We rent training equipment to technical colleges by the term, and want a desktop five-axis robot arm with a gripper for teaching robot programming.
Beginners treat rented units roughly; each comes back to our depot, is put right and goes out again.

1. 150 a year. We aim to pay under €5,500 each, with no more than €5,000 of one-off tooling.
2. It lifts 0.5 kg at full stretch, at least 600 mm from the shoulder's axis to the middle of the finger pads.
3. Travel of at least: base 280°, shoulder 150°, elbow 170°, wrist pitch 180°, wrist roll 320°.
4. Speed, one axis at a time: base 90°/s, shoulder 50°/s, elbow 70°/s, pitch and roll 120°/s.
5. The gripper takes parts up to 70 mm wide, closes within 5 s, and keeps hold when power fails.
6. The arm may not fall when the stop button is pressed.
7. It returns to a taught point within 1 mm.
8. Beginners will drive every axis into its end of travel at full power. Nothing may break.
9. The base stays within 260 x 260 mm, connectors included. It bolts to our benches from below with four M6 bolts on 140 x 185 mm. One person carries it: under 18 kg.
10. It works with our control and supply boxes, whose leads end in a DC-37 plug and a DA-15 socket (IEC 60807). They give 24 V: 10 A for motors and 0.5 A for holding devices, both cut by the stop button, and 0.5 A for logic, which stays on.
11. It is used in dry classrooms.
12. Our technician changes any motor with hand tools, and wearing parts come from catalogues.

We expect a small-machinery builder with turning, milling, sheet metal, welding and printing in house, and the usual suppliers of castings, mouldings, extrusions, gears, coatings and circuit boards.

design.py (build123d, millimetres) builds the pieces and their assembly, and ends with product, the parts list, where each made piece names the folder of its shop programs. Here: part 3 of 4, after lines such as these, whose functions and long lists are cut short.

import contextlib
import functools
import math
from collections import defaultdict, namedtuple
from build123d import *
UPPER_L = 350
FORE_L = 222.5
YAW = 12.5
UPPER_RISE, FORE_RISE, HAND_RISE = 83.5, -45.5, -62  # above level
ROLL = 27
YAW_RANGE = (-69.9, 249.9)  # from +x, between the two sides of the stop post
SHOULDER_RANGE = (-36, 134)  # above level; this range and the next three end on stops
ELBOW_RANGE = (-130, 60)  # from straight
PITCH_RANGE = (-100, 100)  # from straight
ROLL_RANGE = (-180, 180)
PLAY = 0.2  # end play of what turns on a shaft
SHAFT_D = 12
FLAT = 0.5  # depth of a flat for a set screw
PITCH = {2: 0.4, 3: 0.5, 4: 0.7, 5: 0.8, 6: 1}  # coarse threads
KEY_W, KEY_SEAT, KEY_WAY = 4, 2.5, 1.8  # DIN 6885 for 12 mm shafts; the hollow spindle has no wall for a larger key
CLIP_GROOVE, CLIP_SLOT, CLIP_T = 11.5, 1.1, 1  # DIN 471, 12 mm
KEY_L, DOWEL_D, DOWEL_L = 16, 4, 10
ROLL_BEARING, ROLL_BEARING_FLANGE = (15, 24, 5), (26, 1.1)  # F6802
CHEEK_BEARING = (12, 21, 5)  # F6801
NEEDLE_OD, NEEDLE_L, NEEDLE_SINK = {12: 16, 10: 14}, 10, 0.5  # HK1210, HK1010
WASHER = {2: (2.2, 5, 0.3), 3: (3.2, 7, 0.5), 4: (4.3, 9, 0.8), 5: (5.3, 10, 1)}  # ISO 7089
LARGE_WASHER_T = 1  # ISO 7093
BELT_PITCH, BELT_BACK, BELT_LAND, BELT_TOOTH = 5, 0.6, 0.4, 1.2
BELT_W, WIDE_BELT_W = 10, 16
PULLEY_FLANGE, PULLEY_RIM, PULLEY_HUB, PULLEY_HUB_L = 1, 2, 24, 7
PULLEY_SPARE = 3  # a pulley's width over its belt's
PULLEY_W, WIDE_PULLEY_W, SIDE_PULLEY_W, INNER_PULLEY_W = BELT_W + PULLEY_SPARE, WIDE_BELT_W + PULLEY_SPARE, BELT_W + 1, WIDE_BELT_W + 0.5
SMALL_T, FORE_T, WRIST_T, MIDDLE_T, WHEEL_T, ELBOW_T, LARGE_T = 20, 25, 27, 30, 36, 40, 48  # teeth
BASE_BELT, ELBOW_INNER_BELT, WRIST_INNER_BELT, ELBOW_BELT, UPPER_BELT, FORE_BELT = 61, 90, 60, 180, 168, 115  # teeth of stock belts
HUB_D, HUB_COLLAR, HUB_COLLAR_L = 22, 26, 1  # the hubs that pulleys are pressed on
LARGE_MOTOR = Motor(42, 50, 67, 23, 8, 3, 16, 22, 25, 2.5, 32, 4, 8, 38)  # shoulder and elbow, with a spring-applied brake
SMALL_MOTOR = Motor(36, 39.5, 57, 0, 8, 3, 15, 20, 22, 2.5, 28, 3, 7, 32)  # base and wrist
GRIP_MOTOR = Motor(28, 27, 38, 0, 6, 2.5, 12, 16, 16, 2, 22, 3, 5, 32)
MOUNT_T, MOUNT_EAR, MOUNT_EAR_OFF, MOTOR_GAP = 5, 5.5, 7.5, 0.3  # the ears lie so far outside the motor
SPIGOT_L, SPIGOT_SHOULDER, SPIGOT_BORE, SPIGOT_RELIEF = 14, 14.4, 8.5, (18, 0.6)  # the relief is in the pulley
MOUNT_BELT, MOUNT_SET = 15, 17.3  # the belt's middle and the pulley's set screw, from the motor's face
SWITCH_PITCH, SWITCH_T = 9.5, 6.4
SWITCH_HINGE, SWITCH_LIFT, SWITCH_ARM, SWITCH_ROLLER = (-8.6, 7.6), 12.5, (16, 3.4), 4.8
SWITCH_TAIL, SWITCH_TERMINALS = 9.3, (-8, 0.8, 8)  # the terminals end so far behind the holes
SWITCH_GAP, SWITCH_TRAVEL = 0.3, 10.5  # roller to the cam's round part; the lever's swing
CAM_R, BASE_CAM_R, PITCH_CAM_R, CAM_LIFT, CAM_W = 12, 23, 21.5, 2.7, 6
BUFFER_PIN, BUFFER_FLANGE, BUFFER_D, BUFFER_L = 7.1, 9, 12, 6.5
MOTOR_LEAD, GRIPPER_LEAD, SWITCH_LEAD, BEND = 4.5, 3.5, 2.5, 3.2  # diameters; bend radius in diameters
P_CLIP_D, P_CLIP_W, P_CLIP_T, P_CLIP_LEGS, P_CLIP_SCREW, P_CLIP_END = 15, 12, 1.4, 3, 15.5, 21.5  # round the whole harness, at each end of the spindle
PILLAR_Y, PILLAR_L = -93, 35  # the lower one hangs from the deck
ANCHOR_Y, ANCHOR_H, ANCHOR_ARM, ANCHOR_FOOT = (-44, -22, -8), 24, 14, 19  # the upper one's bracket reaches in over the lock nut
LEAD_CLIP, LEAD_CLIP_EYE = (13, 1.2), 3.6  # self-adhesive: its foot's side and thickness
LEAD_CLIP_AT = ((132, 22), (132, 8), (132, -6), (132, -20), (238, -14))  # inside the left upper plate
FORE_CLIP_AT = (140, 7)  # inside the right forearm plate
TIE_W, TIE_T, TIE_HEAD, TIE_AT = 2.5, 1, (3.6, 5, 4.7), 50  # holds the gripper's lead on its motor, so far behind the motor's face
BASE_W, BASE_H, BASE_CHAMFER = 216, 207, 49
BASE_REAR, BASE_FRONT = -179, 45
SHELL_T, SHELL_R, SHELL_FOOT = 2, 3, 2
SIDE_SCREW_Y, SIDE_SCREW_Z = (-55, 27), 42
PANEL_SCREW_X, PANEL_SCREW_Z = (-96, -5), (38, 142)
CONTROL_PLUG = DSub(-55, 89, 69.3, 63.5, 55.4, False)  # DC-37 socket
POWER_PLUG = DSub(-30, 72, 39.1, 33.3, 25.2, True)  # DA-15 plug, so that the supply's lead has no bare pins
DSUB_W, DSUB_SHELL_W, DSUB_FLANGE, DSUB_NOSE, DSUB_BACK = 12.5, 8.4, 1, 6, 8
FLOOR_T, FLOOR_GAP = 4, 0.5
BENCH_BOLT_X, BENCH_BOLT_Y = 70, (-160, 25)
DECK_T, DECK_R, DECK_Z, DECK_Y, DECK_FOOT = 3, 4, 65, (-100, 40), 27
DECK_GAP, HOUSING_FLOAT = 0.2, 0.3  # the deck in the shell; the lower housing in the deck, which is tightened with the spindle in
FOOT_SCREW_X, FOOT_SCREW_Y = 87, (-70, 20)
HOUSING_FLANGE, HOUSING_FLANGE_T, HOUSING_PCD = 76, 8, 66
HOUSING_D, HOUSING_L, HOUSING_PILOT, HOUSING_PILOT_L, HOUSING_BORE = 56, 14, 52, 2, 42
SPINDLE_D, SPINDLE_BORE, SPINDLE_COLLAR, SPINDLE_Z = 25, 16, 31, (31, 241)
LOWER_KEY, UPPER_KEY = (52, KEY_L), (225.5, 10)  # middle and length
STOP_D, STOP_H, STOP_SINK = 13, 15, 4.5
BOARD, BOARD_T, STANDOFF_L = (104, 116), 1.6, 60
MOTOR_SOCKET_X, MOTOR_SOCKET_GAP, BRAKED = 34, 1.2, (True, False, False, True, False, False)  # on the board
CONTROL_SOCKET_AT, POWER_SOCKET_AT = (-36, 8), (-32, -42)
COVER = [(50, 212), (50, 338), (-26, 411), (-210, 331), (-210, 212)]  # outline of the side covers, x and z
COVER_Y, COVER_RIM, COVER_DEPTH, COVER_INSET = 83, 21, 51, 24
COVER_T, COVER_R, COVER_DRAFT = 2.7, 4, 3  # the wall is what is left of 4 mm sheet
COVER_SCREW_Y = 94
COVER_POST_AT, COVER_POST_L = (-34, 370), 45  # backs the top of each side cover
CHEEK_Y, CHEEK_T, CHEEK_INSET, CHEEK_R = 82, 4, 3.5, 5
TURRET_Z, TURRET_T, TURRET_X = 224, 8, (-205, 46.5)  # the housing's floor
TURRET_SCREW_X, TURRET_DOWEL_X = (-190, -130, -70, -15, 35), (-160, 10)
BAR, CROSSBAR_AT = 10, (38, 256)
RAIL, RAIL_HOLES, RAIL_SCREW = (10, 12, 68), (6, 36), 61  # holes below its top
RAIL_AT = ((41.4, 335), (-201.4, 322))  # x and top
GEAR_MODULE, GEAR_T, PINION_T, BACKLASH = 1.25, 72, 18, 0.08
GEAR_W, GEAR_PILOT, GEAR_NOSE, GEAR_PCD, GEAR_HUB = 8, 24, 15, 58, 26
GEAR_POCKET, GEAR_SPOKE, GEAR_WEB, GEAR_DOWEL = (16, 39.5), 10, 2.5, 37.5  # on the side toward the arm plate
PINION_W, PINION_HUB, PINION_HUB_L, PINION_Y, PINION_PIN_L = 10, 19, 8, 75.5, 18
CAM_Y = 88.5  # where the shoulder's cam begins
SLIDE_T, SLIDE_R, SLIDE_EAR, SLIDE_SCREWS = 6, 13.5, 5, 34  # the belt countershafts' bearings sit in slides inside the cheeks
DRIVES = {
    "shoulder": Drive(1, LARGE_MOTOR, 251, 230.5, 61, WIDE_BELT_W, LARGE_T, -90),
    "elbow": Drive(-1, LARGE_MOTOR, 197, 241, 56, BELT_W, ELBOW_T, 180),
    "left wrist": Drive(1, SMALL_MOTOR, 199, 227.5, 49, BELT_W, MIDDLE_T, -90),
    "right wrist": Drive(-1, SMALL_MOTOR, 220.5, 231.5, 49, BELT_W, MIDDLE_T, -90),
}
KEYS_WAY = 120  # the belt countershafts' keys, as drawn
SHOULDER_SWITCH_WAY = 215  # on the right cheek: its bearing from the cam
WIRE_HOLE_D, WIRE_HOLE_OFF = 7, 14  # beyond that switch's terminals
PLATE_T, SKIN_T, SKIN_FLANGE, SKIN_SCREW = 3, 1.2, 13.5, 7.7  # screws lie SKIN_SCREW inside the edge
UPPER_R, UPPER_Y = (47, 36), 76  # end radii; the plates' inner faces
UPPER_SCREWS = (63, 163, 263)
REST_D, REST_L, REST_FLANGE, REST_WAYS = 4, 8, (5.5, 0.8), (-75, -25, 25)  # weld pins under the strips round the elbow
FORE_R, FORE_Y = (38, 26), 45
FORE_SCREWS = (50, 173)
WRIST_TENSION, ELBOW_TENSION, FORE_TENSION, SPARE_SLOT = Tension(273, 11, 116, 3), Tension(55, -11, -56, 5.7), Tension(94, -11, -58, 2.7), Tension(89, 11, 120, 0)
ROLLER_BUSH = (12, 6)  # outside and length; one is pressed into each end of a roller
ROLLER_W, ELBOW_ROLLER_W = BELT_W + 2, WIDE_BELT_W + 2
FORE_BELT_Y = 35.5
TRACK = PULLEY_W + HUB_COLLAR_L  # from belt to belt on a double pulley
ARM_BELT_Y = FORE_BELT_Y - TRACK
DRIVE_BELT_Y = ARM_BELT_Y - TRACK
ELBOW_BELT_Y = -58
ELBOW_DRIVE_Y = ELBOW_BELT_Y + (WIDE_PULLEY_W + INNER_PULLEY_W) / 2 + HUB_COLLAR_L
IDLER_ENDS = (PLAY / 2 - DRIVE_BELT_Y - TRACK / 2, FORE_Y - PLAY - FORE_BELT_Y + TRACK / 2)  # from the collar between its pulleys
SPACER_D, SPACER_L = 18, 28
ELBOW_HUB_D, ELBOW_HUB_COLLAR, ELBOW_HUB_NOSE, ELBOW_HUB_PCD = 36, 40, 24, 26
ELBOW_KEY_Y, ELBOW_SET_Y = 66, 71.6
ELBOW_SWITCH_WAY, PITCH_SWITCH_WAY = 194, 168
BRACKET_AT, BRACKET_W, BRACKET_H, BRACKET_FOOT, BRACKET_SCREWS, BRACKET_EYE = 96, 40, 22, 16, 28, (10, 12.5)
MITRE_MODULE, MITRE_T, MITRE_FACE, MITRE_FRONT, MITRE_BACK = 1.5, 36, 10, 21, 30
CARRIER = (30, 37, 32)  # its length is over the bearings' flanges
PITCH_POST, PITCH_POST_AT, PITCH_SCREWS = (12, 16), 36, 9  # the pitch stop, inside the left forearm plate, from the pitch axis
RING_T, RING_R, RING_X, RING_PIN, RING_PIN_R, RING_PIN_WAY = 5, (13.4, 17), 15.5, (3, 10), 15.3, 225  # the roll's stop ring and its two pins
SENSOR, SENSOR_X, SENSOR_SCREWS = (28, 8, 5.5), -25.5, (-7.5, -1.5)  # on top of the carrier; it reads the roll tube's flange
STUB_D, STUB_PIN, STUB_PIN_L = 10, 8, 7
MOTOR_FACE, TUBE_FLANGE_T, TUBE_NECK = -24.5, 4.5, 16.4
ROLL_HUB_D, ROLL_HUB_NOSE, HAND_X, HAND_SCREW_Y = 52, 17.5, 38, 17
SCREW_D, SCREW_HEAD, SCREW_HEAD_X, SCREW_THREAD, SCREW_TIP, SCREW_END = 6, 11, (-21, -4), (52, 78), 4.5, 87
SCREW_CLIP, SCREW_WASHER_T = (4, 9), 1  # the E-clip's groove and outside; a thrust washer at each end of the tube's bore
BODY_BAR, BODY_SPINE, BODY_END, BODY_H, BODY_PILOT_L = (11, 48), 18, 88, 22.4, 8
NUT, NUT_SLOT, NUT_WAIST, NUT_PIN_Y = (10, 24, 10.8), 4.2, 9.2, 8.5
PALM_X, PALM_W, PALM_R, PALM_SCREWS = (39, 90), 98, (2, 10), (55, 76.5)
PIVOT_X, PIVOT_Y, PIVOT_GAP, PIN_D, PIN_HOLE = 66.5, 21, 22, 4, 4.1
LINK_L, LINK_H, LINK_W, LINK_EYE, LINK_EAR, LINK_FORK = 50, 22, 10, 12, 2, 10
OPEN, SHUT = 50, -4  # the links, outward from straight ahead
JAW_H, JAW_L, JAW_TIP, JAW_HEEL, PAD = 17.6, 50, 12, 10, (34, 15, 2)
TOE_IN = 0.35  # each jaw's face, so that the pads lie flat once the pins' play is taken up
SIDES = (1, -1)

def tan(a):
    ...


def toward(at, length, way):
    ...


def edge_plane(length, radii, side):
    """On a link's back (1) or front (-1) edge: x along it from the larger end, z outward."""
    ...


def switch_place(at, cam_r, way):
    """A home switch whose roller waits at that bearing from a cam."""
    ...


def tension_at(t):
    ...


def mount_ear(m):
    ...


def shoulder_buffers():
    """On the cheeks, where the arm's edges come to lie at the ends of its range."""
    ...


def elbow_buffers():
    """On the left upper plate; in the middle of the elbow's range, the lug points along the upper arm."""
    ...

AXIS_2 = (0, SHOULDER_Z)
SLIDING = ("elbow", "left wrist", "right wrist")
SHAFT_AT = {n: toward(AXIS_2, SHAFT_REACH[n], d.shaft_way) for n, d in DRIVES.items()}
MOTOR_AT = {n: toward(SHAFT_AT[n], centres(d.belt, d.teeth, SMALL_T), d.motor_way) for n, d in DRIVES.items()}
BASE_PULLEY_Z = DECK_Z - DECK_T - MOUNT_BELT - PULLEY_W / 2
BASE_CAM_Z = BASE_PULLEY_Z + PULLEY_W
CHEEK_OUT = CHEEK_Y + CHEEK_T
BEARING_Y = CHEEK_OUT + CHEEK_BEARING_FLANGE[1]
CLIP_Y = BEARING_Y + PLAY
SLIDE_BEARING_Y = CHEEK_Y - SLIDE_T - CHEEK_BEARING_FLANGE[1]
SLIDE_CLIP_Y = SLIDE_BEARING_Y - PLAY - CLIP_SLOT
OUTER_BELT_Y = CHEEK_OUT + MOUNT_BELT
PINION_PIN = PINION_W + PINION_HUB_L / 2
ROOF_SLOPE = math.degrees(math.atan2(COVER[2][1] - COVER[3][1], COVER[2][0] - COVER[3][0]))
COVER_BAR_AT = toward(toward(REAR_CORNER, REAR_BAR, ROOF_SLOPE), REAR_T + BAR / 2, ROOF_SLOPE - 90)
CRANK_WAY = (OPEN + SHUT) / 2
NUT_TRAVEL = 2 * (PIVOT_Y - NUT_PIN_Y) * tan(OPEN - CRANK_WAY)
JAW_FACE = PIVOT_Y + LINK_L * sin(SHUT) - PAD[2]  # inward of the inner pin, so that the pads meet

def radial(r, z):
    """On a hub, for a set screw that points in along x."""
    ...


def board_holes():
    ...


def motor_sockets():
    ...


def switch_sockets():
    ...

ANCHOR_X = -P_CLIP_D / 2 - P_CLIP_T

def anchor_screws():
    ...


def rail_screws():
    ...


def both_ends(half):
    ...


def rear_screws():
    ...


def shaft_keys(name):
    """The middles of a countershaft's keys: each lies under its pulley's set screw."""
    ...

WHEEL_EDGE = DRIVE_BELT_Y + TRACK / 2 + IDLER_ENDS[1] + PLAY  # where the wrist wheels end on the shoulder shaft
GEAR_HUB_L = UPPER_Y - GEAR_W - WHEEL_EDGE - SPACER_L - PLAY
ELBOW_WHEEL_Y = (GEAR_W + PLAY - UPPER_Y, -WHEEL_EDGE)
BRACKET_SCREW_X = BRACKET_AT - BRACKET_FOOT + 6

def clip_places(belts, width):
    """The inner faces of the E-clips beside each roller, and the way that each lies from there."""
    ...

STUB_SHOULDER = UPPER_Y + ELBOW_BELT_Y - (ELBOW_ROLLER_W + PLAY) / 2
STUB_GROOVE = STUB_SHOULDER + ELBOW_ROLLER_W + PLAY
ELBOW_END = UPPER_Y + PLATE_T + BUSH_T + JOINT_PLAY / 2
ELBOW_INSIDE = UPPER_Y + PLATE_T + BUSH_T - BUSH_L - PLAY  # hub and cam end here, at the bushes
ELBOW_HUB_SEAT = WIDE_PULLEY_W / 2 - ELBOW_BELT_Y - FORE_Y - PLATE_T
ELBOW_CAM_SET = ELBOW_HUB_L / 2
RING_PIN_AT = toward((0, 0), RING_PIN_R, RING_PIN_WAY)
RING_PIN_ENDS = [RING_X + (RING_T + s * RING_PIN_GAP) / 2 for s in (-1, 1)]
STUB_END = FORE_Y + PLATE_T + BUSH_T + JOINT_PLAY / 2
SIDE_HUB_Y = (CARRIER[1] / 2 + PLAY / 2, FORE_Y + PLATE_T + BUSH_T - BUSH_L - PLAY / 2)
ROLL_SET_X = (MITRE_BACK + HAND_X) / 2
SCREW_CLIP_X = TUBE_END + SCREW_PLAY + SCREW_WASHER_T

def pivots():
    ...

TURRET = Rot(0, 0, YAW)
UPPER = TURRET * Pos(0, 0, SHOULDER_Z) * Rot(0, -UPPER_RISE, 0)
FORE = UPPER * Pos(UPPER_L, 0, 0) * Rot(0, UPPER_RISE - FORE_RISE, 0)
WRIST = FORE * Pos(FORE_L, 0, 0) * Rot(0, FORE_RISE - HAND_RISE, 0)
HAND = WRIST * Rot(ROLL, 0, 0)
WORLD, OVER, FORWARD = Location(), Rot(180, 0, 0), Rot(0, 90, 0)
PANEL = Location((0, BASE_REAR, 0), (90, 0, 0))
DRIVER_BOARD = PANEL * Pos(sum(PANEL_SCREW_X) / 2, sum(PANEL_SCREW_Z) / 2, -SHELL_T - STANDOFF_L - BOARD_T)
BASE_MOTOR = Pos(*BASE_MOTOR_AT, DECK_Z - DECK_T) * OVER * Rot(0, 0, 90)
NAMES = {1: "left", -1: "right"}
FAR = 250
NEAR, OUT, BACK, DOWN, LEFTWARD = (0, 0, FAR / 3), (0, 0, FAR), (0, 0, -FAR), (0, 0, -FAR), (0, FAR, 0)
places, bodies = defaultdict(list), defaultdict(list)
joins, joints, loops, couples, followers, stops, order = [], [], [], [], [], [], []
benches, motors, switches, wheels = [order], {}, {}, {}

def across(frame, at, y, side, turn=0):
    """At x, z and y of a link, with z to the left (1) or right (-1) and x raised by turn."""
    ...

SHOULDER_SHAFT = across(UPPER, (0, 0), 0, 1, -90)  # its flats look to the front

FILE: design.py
def point(frame, *at):
    return [round(c, 4) for c in (frame * Pos(*at)).position]


def direction(frame, way):
    return [round(c, 6) for c in (frame * Pos(*way)).position - frame.position]


def ring_of(frame, pcd, start=0):
    return [frame * place for place in PolarLocations(pcd / 2, 4, start)]


def copy_of(piece, body, place):
    places[piece].append(place)
    bodies[body].append(f"{piece}-{len(places[piece])}")
    return bodies[body][-1]


def copies(piece, shape):
    return [place * shape for place in places[piece]]


def step(names, frame, *path):
    """They come in by these moves, which run from their place outward in the axes of frame."""
    way = {"path": [direction(frame, move) for move in path or [OUT]]}
    benches[-1].append({"put": names, **(way if benches[-1] else {})})


def put(piece, body, place, *path, **joined):
    name = copy_of(piece, body, place)
    step([name], place, *path)
    joins.extend([name, other, how] for how, other in joined.items())
    return name


def put_all(piece, body, spots, *path, **joined):
    """Copies that all come in the same way."""
    names = [copy_of(piece, body, place) for place in spots]
    step(names, spots[0], *path)
    joins.extend([name, other, how] for how, other in joined.items() for name in names)
    return names


@contextlib.contextmanager
def group(name, frame, *path):
    """What is built aside, and then goes in as one."""
    benches.append([])
    yield
    order.append({"group": name, "steps": benches.pop()})
    step(["@" + name], frame, *path)


def hinge(name, on, frame, axis=(0, 0, 1), moves=None, span=None, drawn=0):
    limits = {"range": [round(end - drawn, 2) for end in span]} if span else {}
    joints.append({"name": name, "type": "hinge", "on": on, "moves": moves or name, "at": point(frame, 0, 0, 0), "axis": direction(frame, axis), **limits})


def looped(piece, body, place, how="wound"):
    """A belt is laid slack round its flanged pulley while the shaft ends are open; its plain pulley then slides into it from the side."""
    name = copy_of(piece, body, place)
    benches[-1].append({"put": [name], "in_place": how})
    return name


def belted(belt, follows, drive, between, roller=None):
    couples.append({"follows": follows, "drive": drive, "between": between, "belt": belt})
    if roller:
        couples.append({"follows": roller, "drive": follows, "between": [wheels[roller], between[0]], "belt": belt, "crossed": True})


def end_stops(joint, pairs):
    """The two copies that meet at each end of a joint's range."""
    span = next(j["range"] for j in joints if j["name"] == joint)
    stops.extend({"joint": joint, "at": end, "between": list(pair)} for end, pair in zip(span, pairs))


def set_screw(size, body, hub, z, shaft=SHAFT_D / 2 - FLAT):
    """Its tip bears on a flat or a key that looks along the hub's x."""
    put(f"Set screw M{size[0]}x{size[1]}", body, hub * radial(shaft + size[1], z))


def key(body, shaft, z, *path):
    put(f"Key {KEY_W}x{KEY_W}x{KEY_L}", body, shaft * radial(SHAFT_D / 2 - KEY_SEAT, z), *path)


def on_key(body, hub, z):
    set_screw((4, 4), body, hub, z, SHAFT_D / 2 - KEY_SEAT + KEY_W)


def ball_bearing(size, place, seat, outer, inner, *path):
    """The outer ring is pressed in; the shaft is a push fit in the inner ring."""
    rings = [copy_of(f"Bearing {size} outer ring", outer, place), copy_of(f"Bearing {size} inner ring", inner, place)]
    step(rings, place, *path)
    joins.append([rings[0], seat, "press"])


def gear_motor(name, kind, face, on):
    parts = [copy_of(f"{kind} gearhead", on, face), copy_of(f"{kind} motor", on, face), copy_of(f"{kind} motor shaft", f"{name} rotor", face)]
    step(parts, face, BACK)
    hinge(f"{name} rotor", on, face)
    motors[name] = [parts[0], parts[2]]


def mount_screws(m, face):
    return [face * Pos(0, s * mount_ear(m), 0) for s in SIDES]


def mounted_motor(name, m, face, on, turn, width=BELT_W):
    """Motor, mount and pulley go in as one, the motor first. Gives the pulley."""
    kind, rotor, turned = "Large" if m == LARGE_MOTOR else "Small", f"{name} rotor", face * Rot(0, 0, turn)
    with group(f"{name} motor", face):
        put(f"{kind} motor mount", on, face)
        gear_motor(name, kind, turned, on)
        put_all(f"Countersunk screw M{m.thread}x{MOUNT_T + 2 * m.thread - 1}", on, ring_of(face * Pos(0, 0, MOUNT_T), m.pcd, 45))
        with group(f"{name} motor pulley", face):
            pulley = put(pulley_name(SMALL_T, m.shaft, width), rotor, turned * Pos(0, 0, MOUNT_BELT - (width + PULLEY_SPARE) / 2))
            ball_bearing("6801", face * Pos(0, 0, SPIGOT_L - CHEEK_BEARING[2]), pulley, rotor, on, BACK)
        set_screw((4, 6), rotor, turned, MOUNT_SET, m.flat)
    washered("Button screw M4x12", 4, on, mount_screws(m, face * Pos(0, 0, MOUNT_T)))
    return pulley


def washered(screw, d, body, spots, washers=1):
    for k in range(washers):
        put_all(f"Washer M{d}", body, [spot * Pos(0, 0, k * WASHER[d][2]) for spot in spots])
    put_all(screw, body, [spot * Pos(0, 0, washers * WASHER[d][2]) for spot in spots])


def p_clip(body, place, screw, *path):
    put("P-clip", body, place, *path)
    washered(screw, 5, body, [place * Pos(P_CLIP_SCREW, 0, P_CLIP_LEGS)])


def pulley_name(teeth, bore, width=BELT_W):
    return f"{'Pulley' if width == BELT_W else 'Wide pulley'} {teeth}T bore {bore}"


def belt_name(teeth, width=BELT_W):
    return f"{'Belt' if width == BELT_W else 'Wide belt'} T5 {BELT_PITCH * teeth}"


def keyed_pulley(name, teeth, width, z, *path):
    """On a drive's countershaft, with its middle at z and its hub toward the drive's side."""
    body, place = f"{name} countershaft", countershaft(name) * Pos(0, 0, z + (width + PULLEY_SPARE) / 2) * OVER
    pulley = put(pulley_name(teeth, SHAFT_D, width), body, place, *path)
    on_key(body, place, -PULLEY_HUB_L / 2)
    return pulley


def home_switch(name, place, on, washers=0):
    parts = [copy_of("Home switch", on, place), copy_of("Home switch lever", f"{name} switch", place)]
    step(parts, place)
    washered("Cap screw M2x10", 2, on, [place * Pos(s * SWITCH_PITCH / 2, 0, SWITCH_T) for s in SIDES], washers)
    hinge(f"{name} switch", on, place * Pos(*SWITCH_HINGE, SWITCH_T / 2), (0, 0, -1), span=(0, SWITCH_TRAVEL))
    switches[name] = parts[1], place


def buffers(body, t, spots):
    """On a plate of thickness t; each pin is held by a screw from the plate's other side."""
    pins = put_all("Buffer pin", body, spots)
    put_all("Countersunk screw M4x10", body, [spot * OVER * Pos(0, 0, t) for spot in spots])
    return [put("Buffer", body, spot * Pos(0, 0, REST_L - BUFFER_L), press=pin) for spot, pin in zip(spots, pins)]


def build_base():
    shell = put("Base shell", "base", WORLD)
    put("End panel", "base", Location((0, BASE_FRONT, 0), (90, 0, 0)), BACK, weld=shell)
    put("Connector panel", "base", PANEL * Pos(0, 0, -SHELL_T), weld=shell)
    for name, plug in (("Control connector", CONTROL_PLUG), ("Power connector", POWER_PLUG)):
        put(name, "base", PANEL * Pos(plug.x, plug.z))
        posts = [PANEL * Pos(plug.x, plug.z + s * plug.screws / 2) for s in SIDES]
        put_all("Jack post", "base", [post * Pos(0, 0, DSUB_FLANGE) for post in posts])
        put_all("Nut M3", "base", [post * Pos(0, 0, -SHELL_T) * OVER for post in posts], (0, 0, 20), (0, FAR, 0))

    def housing(place):
        seat = put("Bearing housing", "base", place)
        ball_bearing("6005", place * Pos(0, 0, -HOUSING_PILOT_L), seat, "base", "turret", BACK)

    with group("upper housing", WORLD, DOWN):
        housing(Pos(0, 0, BASE_H - SHELL_T) * OVER)
    *screws, post = ring_of(Pos(0, 0, BASE_H), HOUSING_PCD)
    put_all("Button screw M4x10", "base", screws)
    stop = put("Stop post", "base", post)
    put("Cap screw M4x20", "base", post * Pos(0, 0, STOP_H - STOP_SINK))

    with group("board", WORLD, (0, 15, 0), DOWN):
        board, top = put("Driver board", "base", DRIVER_BOARD), DRIVER_BOARD * Pos(0, 0, BOARD_T)
        plain, braked = ([at for at, brake in zip(motor_sockets(), BRAKED) if brake == kind] for kind in (False, True))
        for piece, spots in (("Motor socket", plain), ("Braked motor socket", braked), ("Switch socket", switch_sockets()[:-1]), ("Sensor socket", switch_sockets()[-1:]),
                             ("Control socket", [CONTROL_SOCKET_AT]), ("Power socket", [POWER_SOCKET_AT])):
            put_all(piece, "base", [top * Pos(*at) for at in spots], solder=board)
        put_all("Standoff", "base", [top * Pos(*at) for at in board_holes()])
        put_all("Button screw M4x8", "base", [DRIVER_BOARD * Pos(*at) * OVER for at in board_holes()])
    put_all("Button screw M4x8", "base", [PANEL * Pos(x, z) for x in PANEL_SCREW_X for z in PANEL_SCREW_Z])

    under, feet = Pos(0, 0, DECK_Z - DECK_T) * OVER, [(s * FOOT_SCREW_X, y) for s in SIDES for y in FOOT_SCREW_Y]
    walls = {s: [Location((s * BASE_W / 2, y, SIDE_SCREW_Z), (0, 90 * s, 0)) for y in SIDE_SCREW_Y] for s in SIDES}
    with group("deck", WORLD, DOWN):
        deck = put("Bearing deck", "base", WORLD)
        put_all("Clinch nut M4", "base", [Pos(*at, FLOOR_T + DECK_T) for at in feet], (0, 0, 10), (0, FAR, 0), press=deck)
        for s in SIDES:
            put_all("Clinch nut M4", "base", [wall * OVER * Pos(0, 0, SHELL_T + DECK_GAP + DECK_T) for wall in walls[s]], (0, 0, 10), (0, FAR, 0), press=deck)
        put_all("Clinch nut M4", "base", mount_screws(SMALL_MOTOR, BASE_MOTOR * OVER * Pos(0, 0, DECK_T)), press=deck)
        with group("lower housing", WORLD):
            housing(Location((0, 0, DECK_Z), (0, 0, 45)))
        put_all("Button screw M4x10", "base", ring_of(under, HOUSING_PCD, 45))
        put("Spindle sleeve", "turret", WORLD)
        small = mounted_motor("base", SMALL_MOTOR, BASE_MOTOR, "base", 90)
        home_switch("base", under * switch_place((0, 0), BASE_CAM_R, 0), "base")
        put("Pillar", "base", under * Pos(P_CLIP_SCREW, -PILLAR_Y))
        put("Button screw M5x10", "base", Pos(P_CLIP_SCREW, PILLAR_Y, DECK_Z))
    for s in SIDES:
        put_all("Button screw M4x8", "base", walls[s])

    with group("spindle", WORLD):
        spindle = put("Spindle", "turret", TURRET)
        for end in (Pos(0, 0, SPINDLE_Z[0]) * OVER, Pos(0, 0, SPINDLE_Z[1])):
            put("Cable bush", "turret", end, press=spindle)
    put("Key 4x4x16", "turret", TURRET * radial(SPINDLE_D / 2 - KEY_SEAT, LOWER_KEY[0]), (0, 0, 4), (FAR, 0, 0))
    wheels["base cam"] = put("Base cam", "turret", TURRET * Pos(0, 0, BASE_CAM_Z), DOWN)
    belt = looped(belt_name(BASE_BELT), "base", Pos(0, 0, BASE_PULLEY_Z + PULLEY_W / 2) * Rot(0, 0, -90))
    belted(belt, "base rotor", "base", [small, put(pulley_name(LARGE_T, SPINDLE_D), "turret", TURRET * Pos(0, 0, BASE_PULLEY_Z), DOWN)])
    put("Lock nut", "turret", TURRET * Pos(0, 0, BASE_PULLEY_Z) * OVER)
    p_clip("base", under * Pos(0, -PILLAR_Y, PILLAR_L), "Button screw M5x10")
    with group("floor", WORLD, DOWN):
        floor = put("Base floor", "base", WORLD)
        put_all("Clinch nut M6", "base", [Pos(s * BENCH_BOLT_X, y, FLOOR_T) for s in SIDES for y in BENCH_BOLT_Y], press=floor)
    put_all("Countersunk screw M4x10", "base", [Pos(*at) * OVER for at in feet])

    put("Key 4x4x10", "turret", TURRET * radial(SPINDLE_D / 2 - KEY_SEAT, UPPER_KEY[0]))
    with group("shoulder floor", WORLD):
        floor = put("Shoulder floor", "turret", TURRET * Pos(0, 0, TURRET_Z))
        end_stops("base", 2 * [(put("Cap screw M6x8", "turret", TURRET * Pos(HOUSING_PCD / 2, 0, TURRET_Z) * OVER), stop)])
        for s in SIDES:
            put_all("Dowel 4x10", "turret", [across(TURRET, (x, TURRET_Z + TURRET_T / 2), s * (CHEEK_OUT - DOWEL_L), s) for x in TURRET_DOWEL_X], press=floor)
    top = TURRET * Pos(0, 0, TURRET_Z + TURRET_T)
    put("Lock nut", "turret", top)
    clip = top * radial(ANCHOR_X, ANCHOR_H - ANCHOR_ARM / 2) * Rot(0, 0, -90)
    with group("harness anchor", top):
        anchor = put("Harness anchor", "turret", top)
        put("Clinch nut M5", "turret", clip * Pos(P_CLIP_SCREW, 0, -SKIN_T) * OVER, press=anchor)
    put_all("Button screw M3x8", "turret", [top * Pos(*at, SKIN_T) for at in anchor_screws()])
    p_clip("turret", clip, "Button screw M5x8")


def motor_face(name):
    drive = DRIVES[name]
    return across(TURRET, MOTOR_AT[name], drive.side * CHEEK_OUT, drive.side, drive.motor_way)


def countershaft(name):
    """The shoulder's is turned so that its pinions mesh."""
    drive = DRIVES[name]
    meshed = drive.shaft_way + 180 + 180 / PINION_T - (UPPER_RISE - drive.shaft_way) * GEAR_T / PINION_T - 2 * 360 / PINION_T
    return across(TURRET, SHAFT_AT[name], 0, drive.side, meshed if name == "shoulder" else KEYS_WAY)


FIXED_SHAFTS = ((AXIS_2, "upper arm"), (SHAFT_AT["shoulder"], "shoulder countershaft"))


def slide_place(name, s):
    return across(TURRET, SHAFT_AT[name], s * CHEEK_Y, -s, DRIVES[name].shaft_way)


def slides(s):
    for name in SLIDING:
        with group(f"{NAMES[s]} {name} slide", TURRET, LEFTWARD):
            seat = put("Bearing slide", "turret", slide_place(name, s))
            ball_bearing("F6801", slide_place(name, s) * Pos(0, 0, CHEEK_Y - SLIDE_BEARING_Y - CHEEK_BEARING[2]), seat, "turret", f"{name} countershaft")

def build_cheek(s):
    """The left one goes on with the belts slack: its slides are already on their shafts, and are drawn out and clamped afterwards."""
    face = lambda at, y: across(TURRET, at, s * y, s)
    if s > 0:
        slides(s)
    with group(f"{NAMES[s]} cheek", TURRET, (0, s * FAR, 0)):
        plate = put(f"{NAMES[s].title()} cheek", "turret", across(TURRET, (0, 0), s * CHEEK_Y + CHEEK_T * (s > 0), -1))
        wheels[f"{NAMES[s]} buffers"] = buffers("turret", CHEEK_T, [face(at, CHEEK_Y) * OVER for at in shoulder_buffers()])
        put_all("Clinch nut M4", "turret", [spot for name, drive in DRIVES.items() if drive.side == s for spot in mount_screws(drive.motor, motor_face(name) * OVER * Pos(0, 0, CHEEK_T))], press=plate)
        for at, body in FIXED_SHAFTS:
            ball_bearing("F6801", face(at, BEARING_Y - CHEEK_BEARING[2]), plate, "turret", body)
        if s < 0:
            place = face(AXIS_2, CHEEK_OUT) * switch_place((0, 0), CAM_R, SHOULDER_SWITCH_WAY)
            put("Cheek grommet", "turret", place * Pos(SWITCH_TERMINALS[1], -SWITCH_TAIL - WIRE_HOLE_OFF))
            home_switch("shoulder", place, "turret")
        put_all("Cover rail", "turret", [TURRET * Location((x, s * CHEEK_OUT, top), (0, 0, 180 * (s < 0))) for x, top in RAIL_AT], LEFTWARD)
        put("Cover post", "turret", face(COVER_POST_AT, CHEEK_OUT))
        put_all("Countersunk screw M4x12", "turret", [face(at, CHEEK_Y) * OVER for at in rail_screws()])
    if s < 0:
        put("Crossbar", "turret", across(TURRET, CROSSBAR_AT, 0, -1), BACK)
        put("Cover bar", "turret", across(TURRET, COVER_BAR_AT, 0, -1, ROOF_SLOPE), BACK)
    put_all("Button screw M4x12", "turret", [face(at, CHEEK_OUT) for at in (*[(x, TURRET_Z + TURRET_T / 2) for x in TURRET_SCREW_X], CROSSBAR_AT, COVER_BAR_AT)])
    if s < 0:
        slides(s)
    washered("Hexagon screw M4x10", 4, "turret", [slide_place(name, s) * OVER * Pos(k * SLIDE_SCREWS / 2, 0, CHEEK_T) for name in SLIDING for k in SIDES])


def build_upper_plate(s):
    inside = lambda at: across(UPPER, at, s * UPPER_Y, -s)
    with group(f"{NAMES[s]} upper plate", UPPER, LEFTWARD):
        plate = put(f"{NAMES[s].title()} upper plate", "upper arm", across(UPPER, (0, 0), s * UPPER_Y + PLATE_T * (s > 0), -1))
        rests = [toward((UPPER_L, 0), UPPER_R[1] - SKIN_T - REST_D / 2, way) for way in REST_WAYS]
        put_all("Weld pin", "upper arm", [inside(at) for at in rests], weld=plate)  # by capacitor discharge, which leaves no mark outside
        if s > 0:
            wheels["elbow buffers"] = buffers("upper arm", PLATE_T, [inside(at) for at in elbow_buffers()])
        gear = inside((0, 0))
        wheels[f"{NAMES[s]} gear"] = put(f"{NAMES[s].title()} shoulder gear", "upper arm", gear)
        dowel = put("Dowel 4x10", "upper arm", gear * Pos(GEAR_DOWEL, 0, -PLATE_T), BACK, press=wheels[f"{NAMES[s]} gear"])
        joins.append([dowel, plate, "press"])
        put_all("Countersunk screw M3x10", "upper arm", ring_of(gear * OVER * Pos(0, 0, PLATE_T), GEAR_PCD))
        put("Elbow bush", "upper arm", across(UPPER, (UPPER_L, 0), s * (UPPER_Y + PLATE_T), s), press=plate)
        if s > 0:
            home_switch("elbow", inside((0, 0)) * switch_place((UPPER_L, 0), CAM_R, ELBOW_SWITCH_WAY), "upper arm", 2)  # the washers keep its screws flush outside
            put_all("Lead clip", "upper arm", [inside(at) for at in LEAD_CLIP_AT], glue=plate)
            put("Elbow tension shaft", "upper arm", inside(tension_at(ELBOW_TENSION)))
            tension_screw(UPPER, "upper arm", ELBOW_TENSION, UPPER_Y, s)
    if s > 0:
        set_screw((4, 6), "upper arm", gear * Rot(0, 0, -90), GEAR_W + GEAR_HUB_L / 2)
    return plate


def build_fore_plate(s):
    inside, elbow = lambda at: across(FORE, at, s * FORE_Y, -s), across(FORE, (0, 0), 0, 1)
    if s > 0:
        post = inside((FORE_L - PITCH_POST_AT, 0))
        end_stops("pitch", 2 * [(wheels["carrier"], put("Pitch stop", "forearm", post, (-8, 0, 0), BACK))])
    with group(f"{NAMES[s]} forearm plate", FORE, LEFTWARD):
        plate = put(f"{NAMES[s].title()} forearm plate", "forearm", across(FORE, (0, 0), s * FORE_Y + PLATE_T * (s > 0), -1))
        put("Wrist bush", "forearm", across(FORE, (FORE_L, 0), s * (FORE_Y + PLATE_T), s), press=plate)
        put("Side thrust washer", "forearm", inside((FORE_L, 0)))
        if s < 0:
            face = across(FORE, (0, 0), -FORE_Y - PLATE_T, -1)
            with group("elbow hub", face):
                hub = put("Elbow hub", "forearm", face)
                wheels["elbow pulley"] = put(pulley_name(ELBOW_T, ELBOW_HUB_D, WIDE_BELT_W), "forearm", face * Pos(0, 0, ELBOW_HUB_SEAT - WIDE_PULLEY_W), BACK, press=hub)
            put_all("Countersunk screw M3x10", "forearm", ring_of(face * OVER * Pos(0, 0, PLATE_T), ELBOW_HUB_PCD, 45))
            with group("elbow shaft", face):
                put("Elbow shaft", "forearm", elbow)
                key("forearm", elbow, -ELBOW_KEY_Y)
            on_key("forearm", face, ELBOW_SET_Y - FORE_Y - PLATE_T)
            home_switch("pitch", inside((0, 0)) * switch_place((FORE_L, 0), PITCH_CAM_R, -PITCH_SWITCH_WAY), "forearm", 2)
            put("Lead clip", "forearm", inside(FORE_CLIP_AT), glue=plate)
            tensioner("forearm", FORE, "forearm", FORE_TENSION, FORE_Y, FORE_BELT_Y)
            arm_cover("forearm bottom", "forearm", -1, OUT)
            cover_screws("forearm", -1, s)
    if s > 0:
        put_all("Bright button screw M3x10", "forearm", [post * OVER * Pos(0, k * PITCH_SCREWS / 2, PLATE_T) for k in SIDES])
        tension_screw(FORE, "forearm", FORE_TENSION, FORE_Y, s)
        cover_screws("forearm", -1, s)
        key("forearm", elbow, ELBOW_KEY_Y)
        cam = across(FORE, (0, 0), ELBOW_INSIDE, -1)
        wheels["elbow cam"] = put("Elbow cam", "forearm", cam, BACK)
        on_key("forearm", cam, ELBOW_CAM_SET)


def needle_wheel(name, piece, on, place, ends, d, pressed):
    """A hub on two needle bearings, with pulleys or a gear pressed on: (piece, z, the end that it goes on from)."""
    hub = put(piece, name, place)
    for z, way in ((ends[0] + NEEDLE_SINK, BACK), (ends[1] - NEEDLE_SINK - NEEDLE_L, OUT)):
        put(f"Needle bearing {d}", name, place * Pos(0, 0, z), way, press=hub)
    hinge(name, on, place)
    return [put(wheel, name, place * Pos(0, 0, z), way, press=hub) for wheel, z, way in pressed]


def double_pulley(name, on, frame, collar, s, inner, outer):
    """Its collar lies so far from the arm's middle. Gives its inner and its outer pulley."""
    with group(name, frame, LEFTWARD):
        pair = [(inner, -HUB_COLLAR_L / 2 - PULLEY_W, BACK), (outer, HUB_COLLAR_L / 2, OUT)]
        return needle_wheel(name, "Wrist wheel hub", on, across(frame, (0, 0), s * collar, s), IDLER_ENDS, SHAFT_D, pair)


def tension_screw(frame, body, tension, y, s):
    put("Button screw M4x10", body, across(frame, tension_at(tension), s * (y + PLATE_T), s))


def roller(name, piece, width, body, place):
    with group(name, place):
        wheels[name] = put(piece, name, place)
        put("Roller bush", name, place, BACK, press=wheels[name])
        put("Roller bush", name, place * Pos(0, 0, width - ROLLER_BUSH[1]), press=wheels[name])
    hinge(name, body, place)


def tensioner(name, frame, body, tension, half, y):
    """One shaft for a matched pair of belts."""
    at = tension_at(tension)
    with group(f"{name} tensioner", frame, LEFTWARD):
        put(f"{name.title()} tension shaft", body, across(frame, at, 0, 1))
        for side in SIDES:
            roller(f"{NAMES[side]} {name} roller", "Wrist roller", ROLLER_W, body, across(frame, at, side * (y - ROLLER_W / 2), side))
            put_all("E-clip", body, [across(frame, at, z, s) for z, s in clip_places([side * y], ROLLER_W)], (FAR, 0, 0))
    tension_screw(frame, body, tension, half, -1)


def elbow_tensioner():
    foot = across(UPPER, tension_at(ELBOW_TENSION), -UPPER_Y, 1)
    with group("elbow tensioner", foot):
        put("Elbow tension shaft", "upper arm", foot)
        roller("elbow roller", "Elbow roller", ELBOW_ROLLER_W, "upper arm", foot * Pos(0, 0, STUB_SHOULDER + PLAY / 2))
        put("E-clip", "upper arm", foot * Pos(0, 0, STUB_GROOVE), (FAR, 0, 0))
    tension_screw(UPPER, "upper arm", ELBOW_TENSION, UPPER_Y, -1)


def sliding_shaft(name, y, width):
    """A countershaft with its small pulley at y, and a circlip inside each of its bearings."""
    body, shaft = f"{name} countershaft", countershaft(name)
    with group(body, TURRET, LEFTWARD):
        put(f"{name.split()[-1].title()} countershaft", body, shaft)
        key(body, shaft, shaft_keys(name)[1])
        small = keyed_pulley(name, SMALL_T, width, DRIVES[name].side * y)
        for s in SIDES:
            put("Circlip", body, across(TURRET, SHAFT_AT[name], s * (SLIDE_CLIP_Y + CLIP_SLOT - CLIP_T), s))
    return small


def inner_belt(name, teeth, y, width=BELT_W):
    return looped(belt_name(teeth, width), "turret", across(TURRET, AXIS_2, y, -1, DRIVES[name].shaft_way))


def build_pinions():
    body, shaft = "shoulder countershaft", countershaft("shoulder")
    with group(body, TURRET, LEFTWARD):
        spindle = put("Countershaft", body, shaft)
        for s, end in zip(SIDES, both_ends(PINION_Y)):
            wheels[f"{NAMES[s]} pinion"] = put("Pinion", body, shaft * end * OVER, BACK)
            pin = put("Dowel 4x18", body, shaft * end * OVER * radial(-PINION_PIN_L / 2, PINION_PIN), press=wheels[f"{NAMES[s]} pinion"])
            joins.append([pin, spindle, "press"])


def build_wrist():
    axis, roll = WRIST * FORWARD, HAND * FORWARD
    carrier = wheels["carrier"] = put("Wrist carrier", "carrier", axis)
    for s in SIDES:
        put("Wrist stub", "carrier", across(WRIST, (0, 0), 0, s), press=carrier)
    for end in (WORLD, OVER):
        ball_bearing("F6802", axis * end * Pos(0, 0, CARRIER[0] / 2 - ROLL_BEARING[2]), carrier, "carrier", "hand")
    fixed_pin = put("Dowel 3x10", "carrier", axis * Pos(*RING_PIN_AT, RING_PIN_ENDS[0] - RING_PIN[1]), press=carrier)
    with group("roll tube", roll, BACK):
        put("Roll tube", "hand", roll)
        face = roll * Pos(0, 0, MOTOR_FACE)
        with group("gripper motor", roll, BACK):
            gear_motor("grip", "Gripper", face, "hand")
            put("Lead screw", "grip rotor", roll)
            put("Thrust washer", "grip rotor", roll * Pos(0, 0, SCREW_HEAD_X[1]))
        put_all("Button screw M3x8", "hand", ring_of(face * Pos(0, 0, TUBE_FLANGE_T), GRIP_MOTOR.pcd, 45))
        joins.append([looped("Cable tie", "hand", face * Pos(0, 0, -TIE_AT), "tied"), "Gripper motor-1", "tie"])
    with group("roll hub", roll):
        hub = put("Roll hub", "hand", roll)
        crown = put("Mitre gear", "hand", roll, BACK, press=hub)
        turning_pin = put("Dowel 3x10", "hand", roll * Pos(*RING_PIN_AT, RING_PIN_ENDS[1]), BACK, press=crown)
        ring = put("Roll ring", "roll ring", roll * Pos(0, 0, RING_X), BACK)
    hinge("roll ring", "hand", roll, span=[end / 2 for end in ROLL_RANGE])
    followers.append({"joint": "roll ring", "between": [ring, fixed_pin], "pushed": True})
    end_stops("roll", 2 * [(turning_pin, ring)])
    set_screw((4, 6), "hand", roll, ROLL_SET_X, ROLL_BEARING[0] / 2 - FLAT)
    put("Thrust washer", "grip rotor", roll * Pos(0, 0, SCREW_CLIP_X - SCREW_WASHER_T))
    put("Lead screw clip", "grip rotor", roll * Pos(0, 0, SCREW_CLIP_X), (FAR, 0, 0))
    top = WRIST * Pos(0, 0, CARRIER[2] / 2)
    put("Roll sensor", "carrier", top)
    put_all("Cap screw M2x10", "carrier", [top * Pos(x, 0, SENSOR[2]) for x in SENSOR_SCREWS])
    for s in SIDES:
        name, place = f"{NAMES[s]} side gear", across(WRIST, (0, 0), 0, s, s * ROLL + 180 / MITRE_T)
        with group(name, place):
            pressed = [("Pitch cam", MITRE_BACK + SIDE_PULLEY_W, BACK), ("Side pulley 25T", MITRE_BACK, BACK), ("Mitre gear", 0, BACK)]
            cam, wheels[name], gear = needle_wheel(name, "Side gear hub", "carrier", place, SIDE_HUB_Y, STUB_D, pressed)
        couples.append({"follows": name, "drive": "roll", "ratio": -1, "between": [gear, crown]})
    wheels["pitch cam"] = cam


def build_gripper():
    nut = HAND * Pos(PIVOT_X + NUT_TRAVEL / 2, 0, 0)
    with group("gripper body", HAND, (FAR, 0, 0)):
        put("Gripper body", "hand", HAND)
        with group("gripper nut", HAND, LEFTWARD):
            block = put("Gripper nut", "nut", nut)
            put_all("Dowel 3x10", "nut", [nut * Pos(0, s * NUT_PIN_Y, -5) for s in SIDES], press=block)
    put_all("Cap screw M4x18", "hand", [HAND * Pos(0, s * HAND_SCREW_Y, 0) * radial(HAND_X + BODY_BAR[0], 0) for s in SIDES])
    joints.append({"name": "grip", "type": "slide", "on": "hand", "moves": "nut", "at": point(nut, 0, 0, 0), "axis": direction(HAND, (1, 0, 0)), "range": [-round(NUT_TRAVEL, 2), 0]})
    couples.append({"follows": "grip rotor", "drive": "grip", "ratio": -360 / PITCH[SCREW_D], "between": ["Lead screw-1", block]})
    for s in SIDES:
        half, (inner, outer, jaw) = HAND * (WORLD if s > 0 else OVER), (f"{NAMES[s]} {part}" for part in ("inner link", "outer link", "jaw"))
        links = [half * Location((PIVOT_X, y, 0), (0, 0, OPEN)) for y in (PIVOT_Y, PIVOT_Y + PIVOT_GAP)]
        tip, crank = half * Pos(*toward((PIVOT_X, PIVOT_Y), LINK_L, OPEN)), links[0] * Rot(0, 0, -90 - CRANK_WAY)
        with group(f"{NAMES[s]} finger", crank, (-FAR, 0, 0)):
            block = put("Jaw", jaw, tip)
            put("Jaw pad", jaw, tip * Location((JAW_L, -JAW_FACE, 0), (0, 0, -TOE_IN)) * Location((-PAD[0] / 2, 0, 0), (90, 0, 0)), glue=block)
            put("Inner link", inner, links[0], (-FAR, 0, 0))
            put("Outer link", outer, links[1], LEFTWARD)
            put_all("Dowel 4x22", jaw, [tip * Pos(0, y, -LINK_H / 2) for y in (0, PIVOT_GAP)], press=block)
        hinge(inner, "hand", links[0])
        hinge(outer, "hand", links[1])
        hinge(jaw, inner, tip)
        loops.append({"between": [jaw, outer], "at": point(tip, 0, PIVOT_GAP, 0), "axis": direction(tip, (0, 0, 1))})
        loops.append({"between": [inner, "nut"], "type": "slot", "at": point(nut, 0, s * NUT_PIN_Y, 0), "axis": direction(tip, (0, 0, 1)), "along": direction(crank, (1, 0, 0))})
    plates = []
    for end in both_ends(BODY_H / 2):
        plates.append(put("Gripper plate", "hand", HAND * end, NEAR))
        put_all("Countersunk screw M3x8", "hand", [HAND * end * Pos(x, 0, PLATE_T) for x in PALM_SCREWS], NEAR)
    pins = put_all("Dowel 4x28", "hand", [HAND * Pos(*at, -14) for at in pivots()])
    joins.extend([pin, plate, "press"] for pin in pins for plate in plates)


def build_elbow_drive():
    with group("elbow wheel", UPPER, LEFTWARD):
        pair = [(pulley_name(WHEEL_T, HUB_D, WIDE_BELT_W), ELBOW_BELT_Y - WIDE_PULLEY_W / 2, BACK), (pulley_name(LARGE_T, HUB_D, WIDE_BELT_W), ELBOW_DRIVE_Y - INNER_PULLEY_W / 2, OUT)]
        flanged, plain = needle_wheel("elbow wheel", "Elbow wheel hub", "upper arm", across(UPPER, (0, 0), 0, 1), ELBOW_WHEEL_Y, SHAFT_D, pair)
    belt = looped("Elbow belt", "upper arm", across(UPPER, (0, 0), ELBOW_BELT_Y, -1))
    build_fore_plate(-1)
    elbow_tensioner()
    belted(belt, "elbow wheel", "elbow", [flanged, wheels["elbow pulley"]], "elbow roller")
    small = sliding_shaft("elbow", ELBOW_DRIVE_Y, WIDE_BELT_W)
    belted(inner_belt("elbow", ELBOW_INNER_BELT, ELBOW_DRIVE_Y, WIDE_BELT_W), "elbow countershaft", "elbow wheel", [small, plain])


def build_wrist_drive(s, axis):
    name, side_gear = f"{NAMES[s]} wrist", wheels[f"{NAMES[s]} side gear"]
    wheel, idler, fore = f"{name} wheel", f"{NAMES[s]} idler", ("Forearm belt", "forearm", across(FORE, (0, 0), s * FORE_BELT_Y, -1))
    driven, lower = double_pulley(wheel, "upper arm", UPPER, ARM_BELT_Y - TRACK / 2, s, *2 * [pulley_name(WRIST_T, HUB_D)])
    arm_belt = looped("Upper arm belt", "upper arm", across(UPPER, (0, 0), s * ARM_BELT_Y, -1))
    drive_belt = inner_belt(name, WRIST_INNER_BELT, s * DRIVE_BELT_Y)
    belted(drive_belt, f"{name} countershaft", wheel, [sliding_shaft(name, s * DRIVE_BELT_Y, BELT_W), driven])
    fore_belt = looped(*fore) if s < 0 else None
    upper, outer = double_pulley(idler, "forearm", FORE, FORE_BELT_Y - TRACK / 2, s, "Idler pulley 27T", "Idler pulley 25T")
    belted(fore_belt or looped(*fore), idler, axis, [outer, side_gear], f"{NAMES[s]} forearm roller")
    belted(arm_belt, wheel, idler, [lower, upper], f"{NAMES[s]} wrist roller")


def build_arm():
    """The arm is stacked up from the right cheek, with rollers and slides backed off; the belts are tightened when both sides are on."""
    plate = build_upper_plate(-1)
    end_stops("shoulder", [(plate, buffer) for buffer in wheels["right buffers"]])
    put("Shoulder shaft", "upper arm", SHOULDER_SHAFT)
    build_pinions()
    build_elbow_drive()
    tensioner("wrist", UPPER, "upper arm", WRIST_TENSION, UPPER_Y, ARM_BELT_Y)
    with group("wrist", FORE, LEFTWARD):
        build_wrist()
    # Each side gear turns by pitch and roll together; a belt is listed with one of the two
    build_wrist_drive(-1, "right side gear")
    put("Shaft spacer", "forearm", across(FORE, (0, 0), -SPACER_L / 2, 1))
    build_wrist_drive(1, "pitch")
    put("Shaft spacer", "upper arm", across(UPPER, (0, 0), WHEEL_EDGE, 1))
    build_fore_plate(1)
    build_upper_plate(1)
    end_stops("elbow", [(wheels["elbow cam"], buffer) for buffer in wheels["elbow buffers"]])
    tension_screw(UPPER, "upper arm", WRIST_TENSION, UPPER_Y, 1)
    for s in SIDES:
        for frame, body, end, d, screw in ((FORE, "forearm", ELBOW_END, 5, "M5x10"), (WRIST, "carrier", STUB_END, 4, "M4x8")):
            put(f"Large washer M{d}", body, across(frame, (0, 0), s * end, s))
            put(f"Button screw {screw}", body, across(frame, (0, 0), s * (end + LARGE_WASHER_T), s))


def build_outer_drives():
    for s in SIDES:
        for at, body in FIXED_SHAFTS:
            put("Circlip", body, across(TURRET, at, s * CLIP_Y, s))
    wheels["shoulder cam"] = put("Home cam", "upper arm", SHOULDER_SHAFT * Pos(0, 0, -CAM_Y - CAM_W), BACK)
    set_screw((3, 6), "upper arm", SHOULDER_SHAFT, -CAM_Y - CAM_W / 2)
    for name, drive in DRIVES.items():
        body = f"{name} countershaft"
        hinge(body, "turret", across(TURRET, SHAFT_AT[name], 0, -1))
        small = mounted_motor(name, drive.motor, motor_face(name), "turret", drive.turn, drive.width)
        key(body, countershaft(name), shaft_keys(name)[0], (0, 0, KEY_W), (-FAR, 0, 0))
        belt = looped(belt_name(drive.belt, drive.width), "turret", across(TURRET, SHAFT_AT[name], drive.side * OUTER_BELT_Y, -1, drive.motor_way))
        belted(belt, f"{name} rotor", body, [small, keyed_pulley(name, drive.teeth, drive.width, OUTER_BELT_Y, BACK)])
    for side in NAMES.values():
        couples.append({"follows": "shoulder countershaft", "drive": "shoulder", "ratio": -GEAR_T / PINION_T, "between": [wheels[f"{side} pinion"], wheels[f"{side} gear"]]})
    for name, (lever, _) in switches.items():
        followers.append({"joint": f"{name} switch", "between": [lever, wheels[f"{name} cam"]], "toward": -1})


def skin(link, edge):
    frame, length, radii = (UPPER, UPPER_L, UPPER_R) if link == "upper arm" else (FORE, FORE_L, FORE_R)
    return across(frame, (0, 0), 0, -1) * edge_plane(length, radii, edge)


def flange_holes(link, edge, s):
    """On the left (1) or right (-1) flange of a link's back (1) or front (-1) cover, looking out."""
    half, screws = (UPPER_Y, UPPER_SCREWS) if link == "upper arm" else (FORE_Y, FORE_SCREWS)
    return [skin(link, edge) * Location((x, s * edge * half, -SKIN_SCREW), (-90 * s * edge, 0, 0)) for x in screws]


def arm_cover(name, link, edge, *path):
    place = skin(link, edge)
    with group(f"{name} cover", place, *path):
        cover = put("Forearm cover" if link == "forearm" else f"Upper {name} cover", link, place)
        for s in SIDES:
            put_all("Clinch nut M3", link, [hole * OVER * Pos(0, 0, SKIN_T) for hole in flange_holes(link, edge, s)], (0, 0, 10), (0, -s * edge * FAR, 0), press=cover)
        if name == "forearm top":
            feet = [place * Pos(BRACKET_SCREW_X, s * BRACKET_SCREWS / 2, 0) for s in SIDES]
            put_all("Clinch nut M3", link, [foot * OVER * Pos(0, 0, SKIN_T) for foot in feet], press=cover)
            put("Cable bracket", link, place)
            put_all("Button screw M3x5", link, [foot * Pos(0, 0, SKIN_T) for foot in feet])
            put("Bracket grommet", link, place * radial(BRACKET_AT, BRACKET_EYE[1]))


def cover_screws(link, edge, s):
    """On the forearm, a washer under each button head keeps the tip off the belts."""
    spots = [hole * Pos(0, 0, PLATE_T) for hole in flange_holes(link, edge, s)]
    if link == "forearm" and edge < 0:  # the screw at the elbow swings past the elbow's belt and the upper arm's front cover
        put("Countersunk screw M3x8", link, spots.pop(0))
    washered("Button screw M3x6", 3, link, spots, int(link == "forearm"))


def build_covers():
    for name, link, edge, path in (("forearm top", "forearm", 1, [(0, 0, 16), (FAR, 0, FAR)]), ("front", "upper arm", -1, [(-60, 0, 55), (-100, 0, 0), LEFTWARD]), ("back", "upper arm", 1, [(12, 0, 0), (FAR, 0, FAR / 4)])):
        arm_cover(name, link, edge, *path)
        for s in SIDES:
            cover_screws(link, edge, s)
    put("Rear cover", "turret", TURRET, (-FAR, 0, FAR / 2))
    for k in (0, 1):
        put_all("Button screw M3x8", "turret", [TURRET * place for place in rear_screws()[k::2]])
    for s in SIDES:
        put(f"{NAMES[s].title()} side cover", "turret", across(TURRET, (0, 0), s * COVER_Y, s))
        seat = (COVER_SCREW_Y - COVER_Y - 0.95 * 3) * tan(COVER_DRAFT)  # the heads lie on the drafted rim
        for (_, top), x, way in zip(RAIL_AT, (COVER[0][0], COVER[4][0]), SIDES):
            put("Button screw M3x10", "turret", TURRET * Location((x - way * seat, s * COVER_SCREW_Y, top - RAIL_SCREW), (0, 90 * way, 0)))


def build_robot():
    hinge("base", "base", WORLD, moves="turret", span=YAW_RANGE, drawn=YAW)
    hinge("shoulder", "turret", UPPER, (0, -1, 0), "upper arm", SHOULDER_RANGE, UPPER_RISE)
    hinge("elbow", "upper arm", FORE, (0, -1, 0), "forearm", ELBOW_RANGE, FORE_RISE - UPPER_RISE)
    hinge("pitch", "forearm", WRIST, (0, -1, 0), "carrier", PITCH_RANGE, HAND_RISE - FORE_RISE)
    hinge("roll", "carrier", HAND, (1, 0, 0), "hand", ROLL_RANGE, ROLL)
    build_base()
    build_cheek(-1)
    build_arm()
    build_cheek(1)
    build_outer_drives()
    build_gripper()
    build_covers()


LEAD_RINGS = (4.1, 6.2)  # motor and switch leads, side by side in the clips and the spindle
RIBBON_T = 1  # the 37-way ribbon is drawn by its thickness alone
HARNESS_Z = DECK_Z - DECK_T - PILLAR_L - P_CLIP_T - P_CLIP_D / 2


def cable(d, finish, *runs):
    """Each run is a body, a frame and corner points in it; the corners are rounded."""
    corners = [(body, Vector(point(frame, *at))) for body, frame, *points in runs for at in points]
    ways = [(b - a).normalized() for (_, a), (_, b) in zip(corners, corners[1:])]
    through = [(*corners[0], ways[0])]
    for (body, at), before, after in zip(corners[1:], ways, ways[1:]):
        cut = BEND * d * tan(before.get_angle(after) / 2)
        through += [(body, at - before * cut, before), (body, at + after * cut, after)] if cut > 1 else [(body, at, after)]
    through.append((*corners[-1], ways[-1]))
    return {"d": d, "finish": finish, "through": [[body, [round(c, 2) for c in at], [round(c, 4) for c in way]] for body, at, way in through]}


def into(body, frame, length=15):
    """The last, straight run to a plug whose z looks out along the lead."""
    return body, frame, (0, 0, length), (0, 0, 0)


def from_board(at, socket, out, x, z):
    """Out of a socket, sideways to x and down to z."""
    plug = point(DRIVER_BOARD, *at, BOARD_T + socket[2])
    return "base", WORLD, plug, (plug[0], plug[1] - out, plug[2]), (x, plug[1] - out, plug[2]), (x, plug[1] - out, z)


def harness(socket_at, socket, out, foot, ring, way, high):
    """From the board through the lower clip, and up the spindle, where it has 200 mm to twist in."""
    at = toward((0, 0), ring, way)
    low = HARNESS_Z - at[1]
    return (from_board(socket_at, socket, out, *foot), ("base", WORLD, (at[0], PILLAR_Y - 1.5 * P_CLIP_W, low), (*at, low), (*at, DECK_Z)),
            ("turret", WORLD, (*at, BASE_H), (*at, high)))


def through_clip(at, y=UPPER_Y):
    y -= math.copysign(LEAD_CLIP[1] + LEAD_CLIP_EYE / 2, y)
    return [(at[0] + s * LEAD_CLIP[0], y, at[1]) for s in (-1, 1)]


def terminals(name):
    return switches[name][1] * Location((SWITCH_TERMINALS[1], -SWITCH_TAIL, SWITCH_T / 2), (90, 0, 0))


def up_the_arm(clip, y, low):
    """From the shoulder, past the left tension shaft, to a clip inside the left upper plate."""
    return ("turret", TURRET, (26, y, 300)), ("upper arm", UPPER, (20, y, -low), (78, y, -low), *through_clip(LEAD_CLIP_AT[clip]))


def over_the_elbow(y, low, x):
    """Through the left wrist belt at x, and on between the two."""
    return ("upper arm", UPPER, (x - 15, 34, -low), (x + 15, y, -low), (300, y, -3), (UPPER_L, y, 22)), ("forearm", FORE, (-4, y, 20), (30, y, 22))
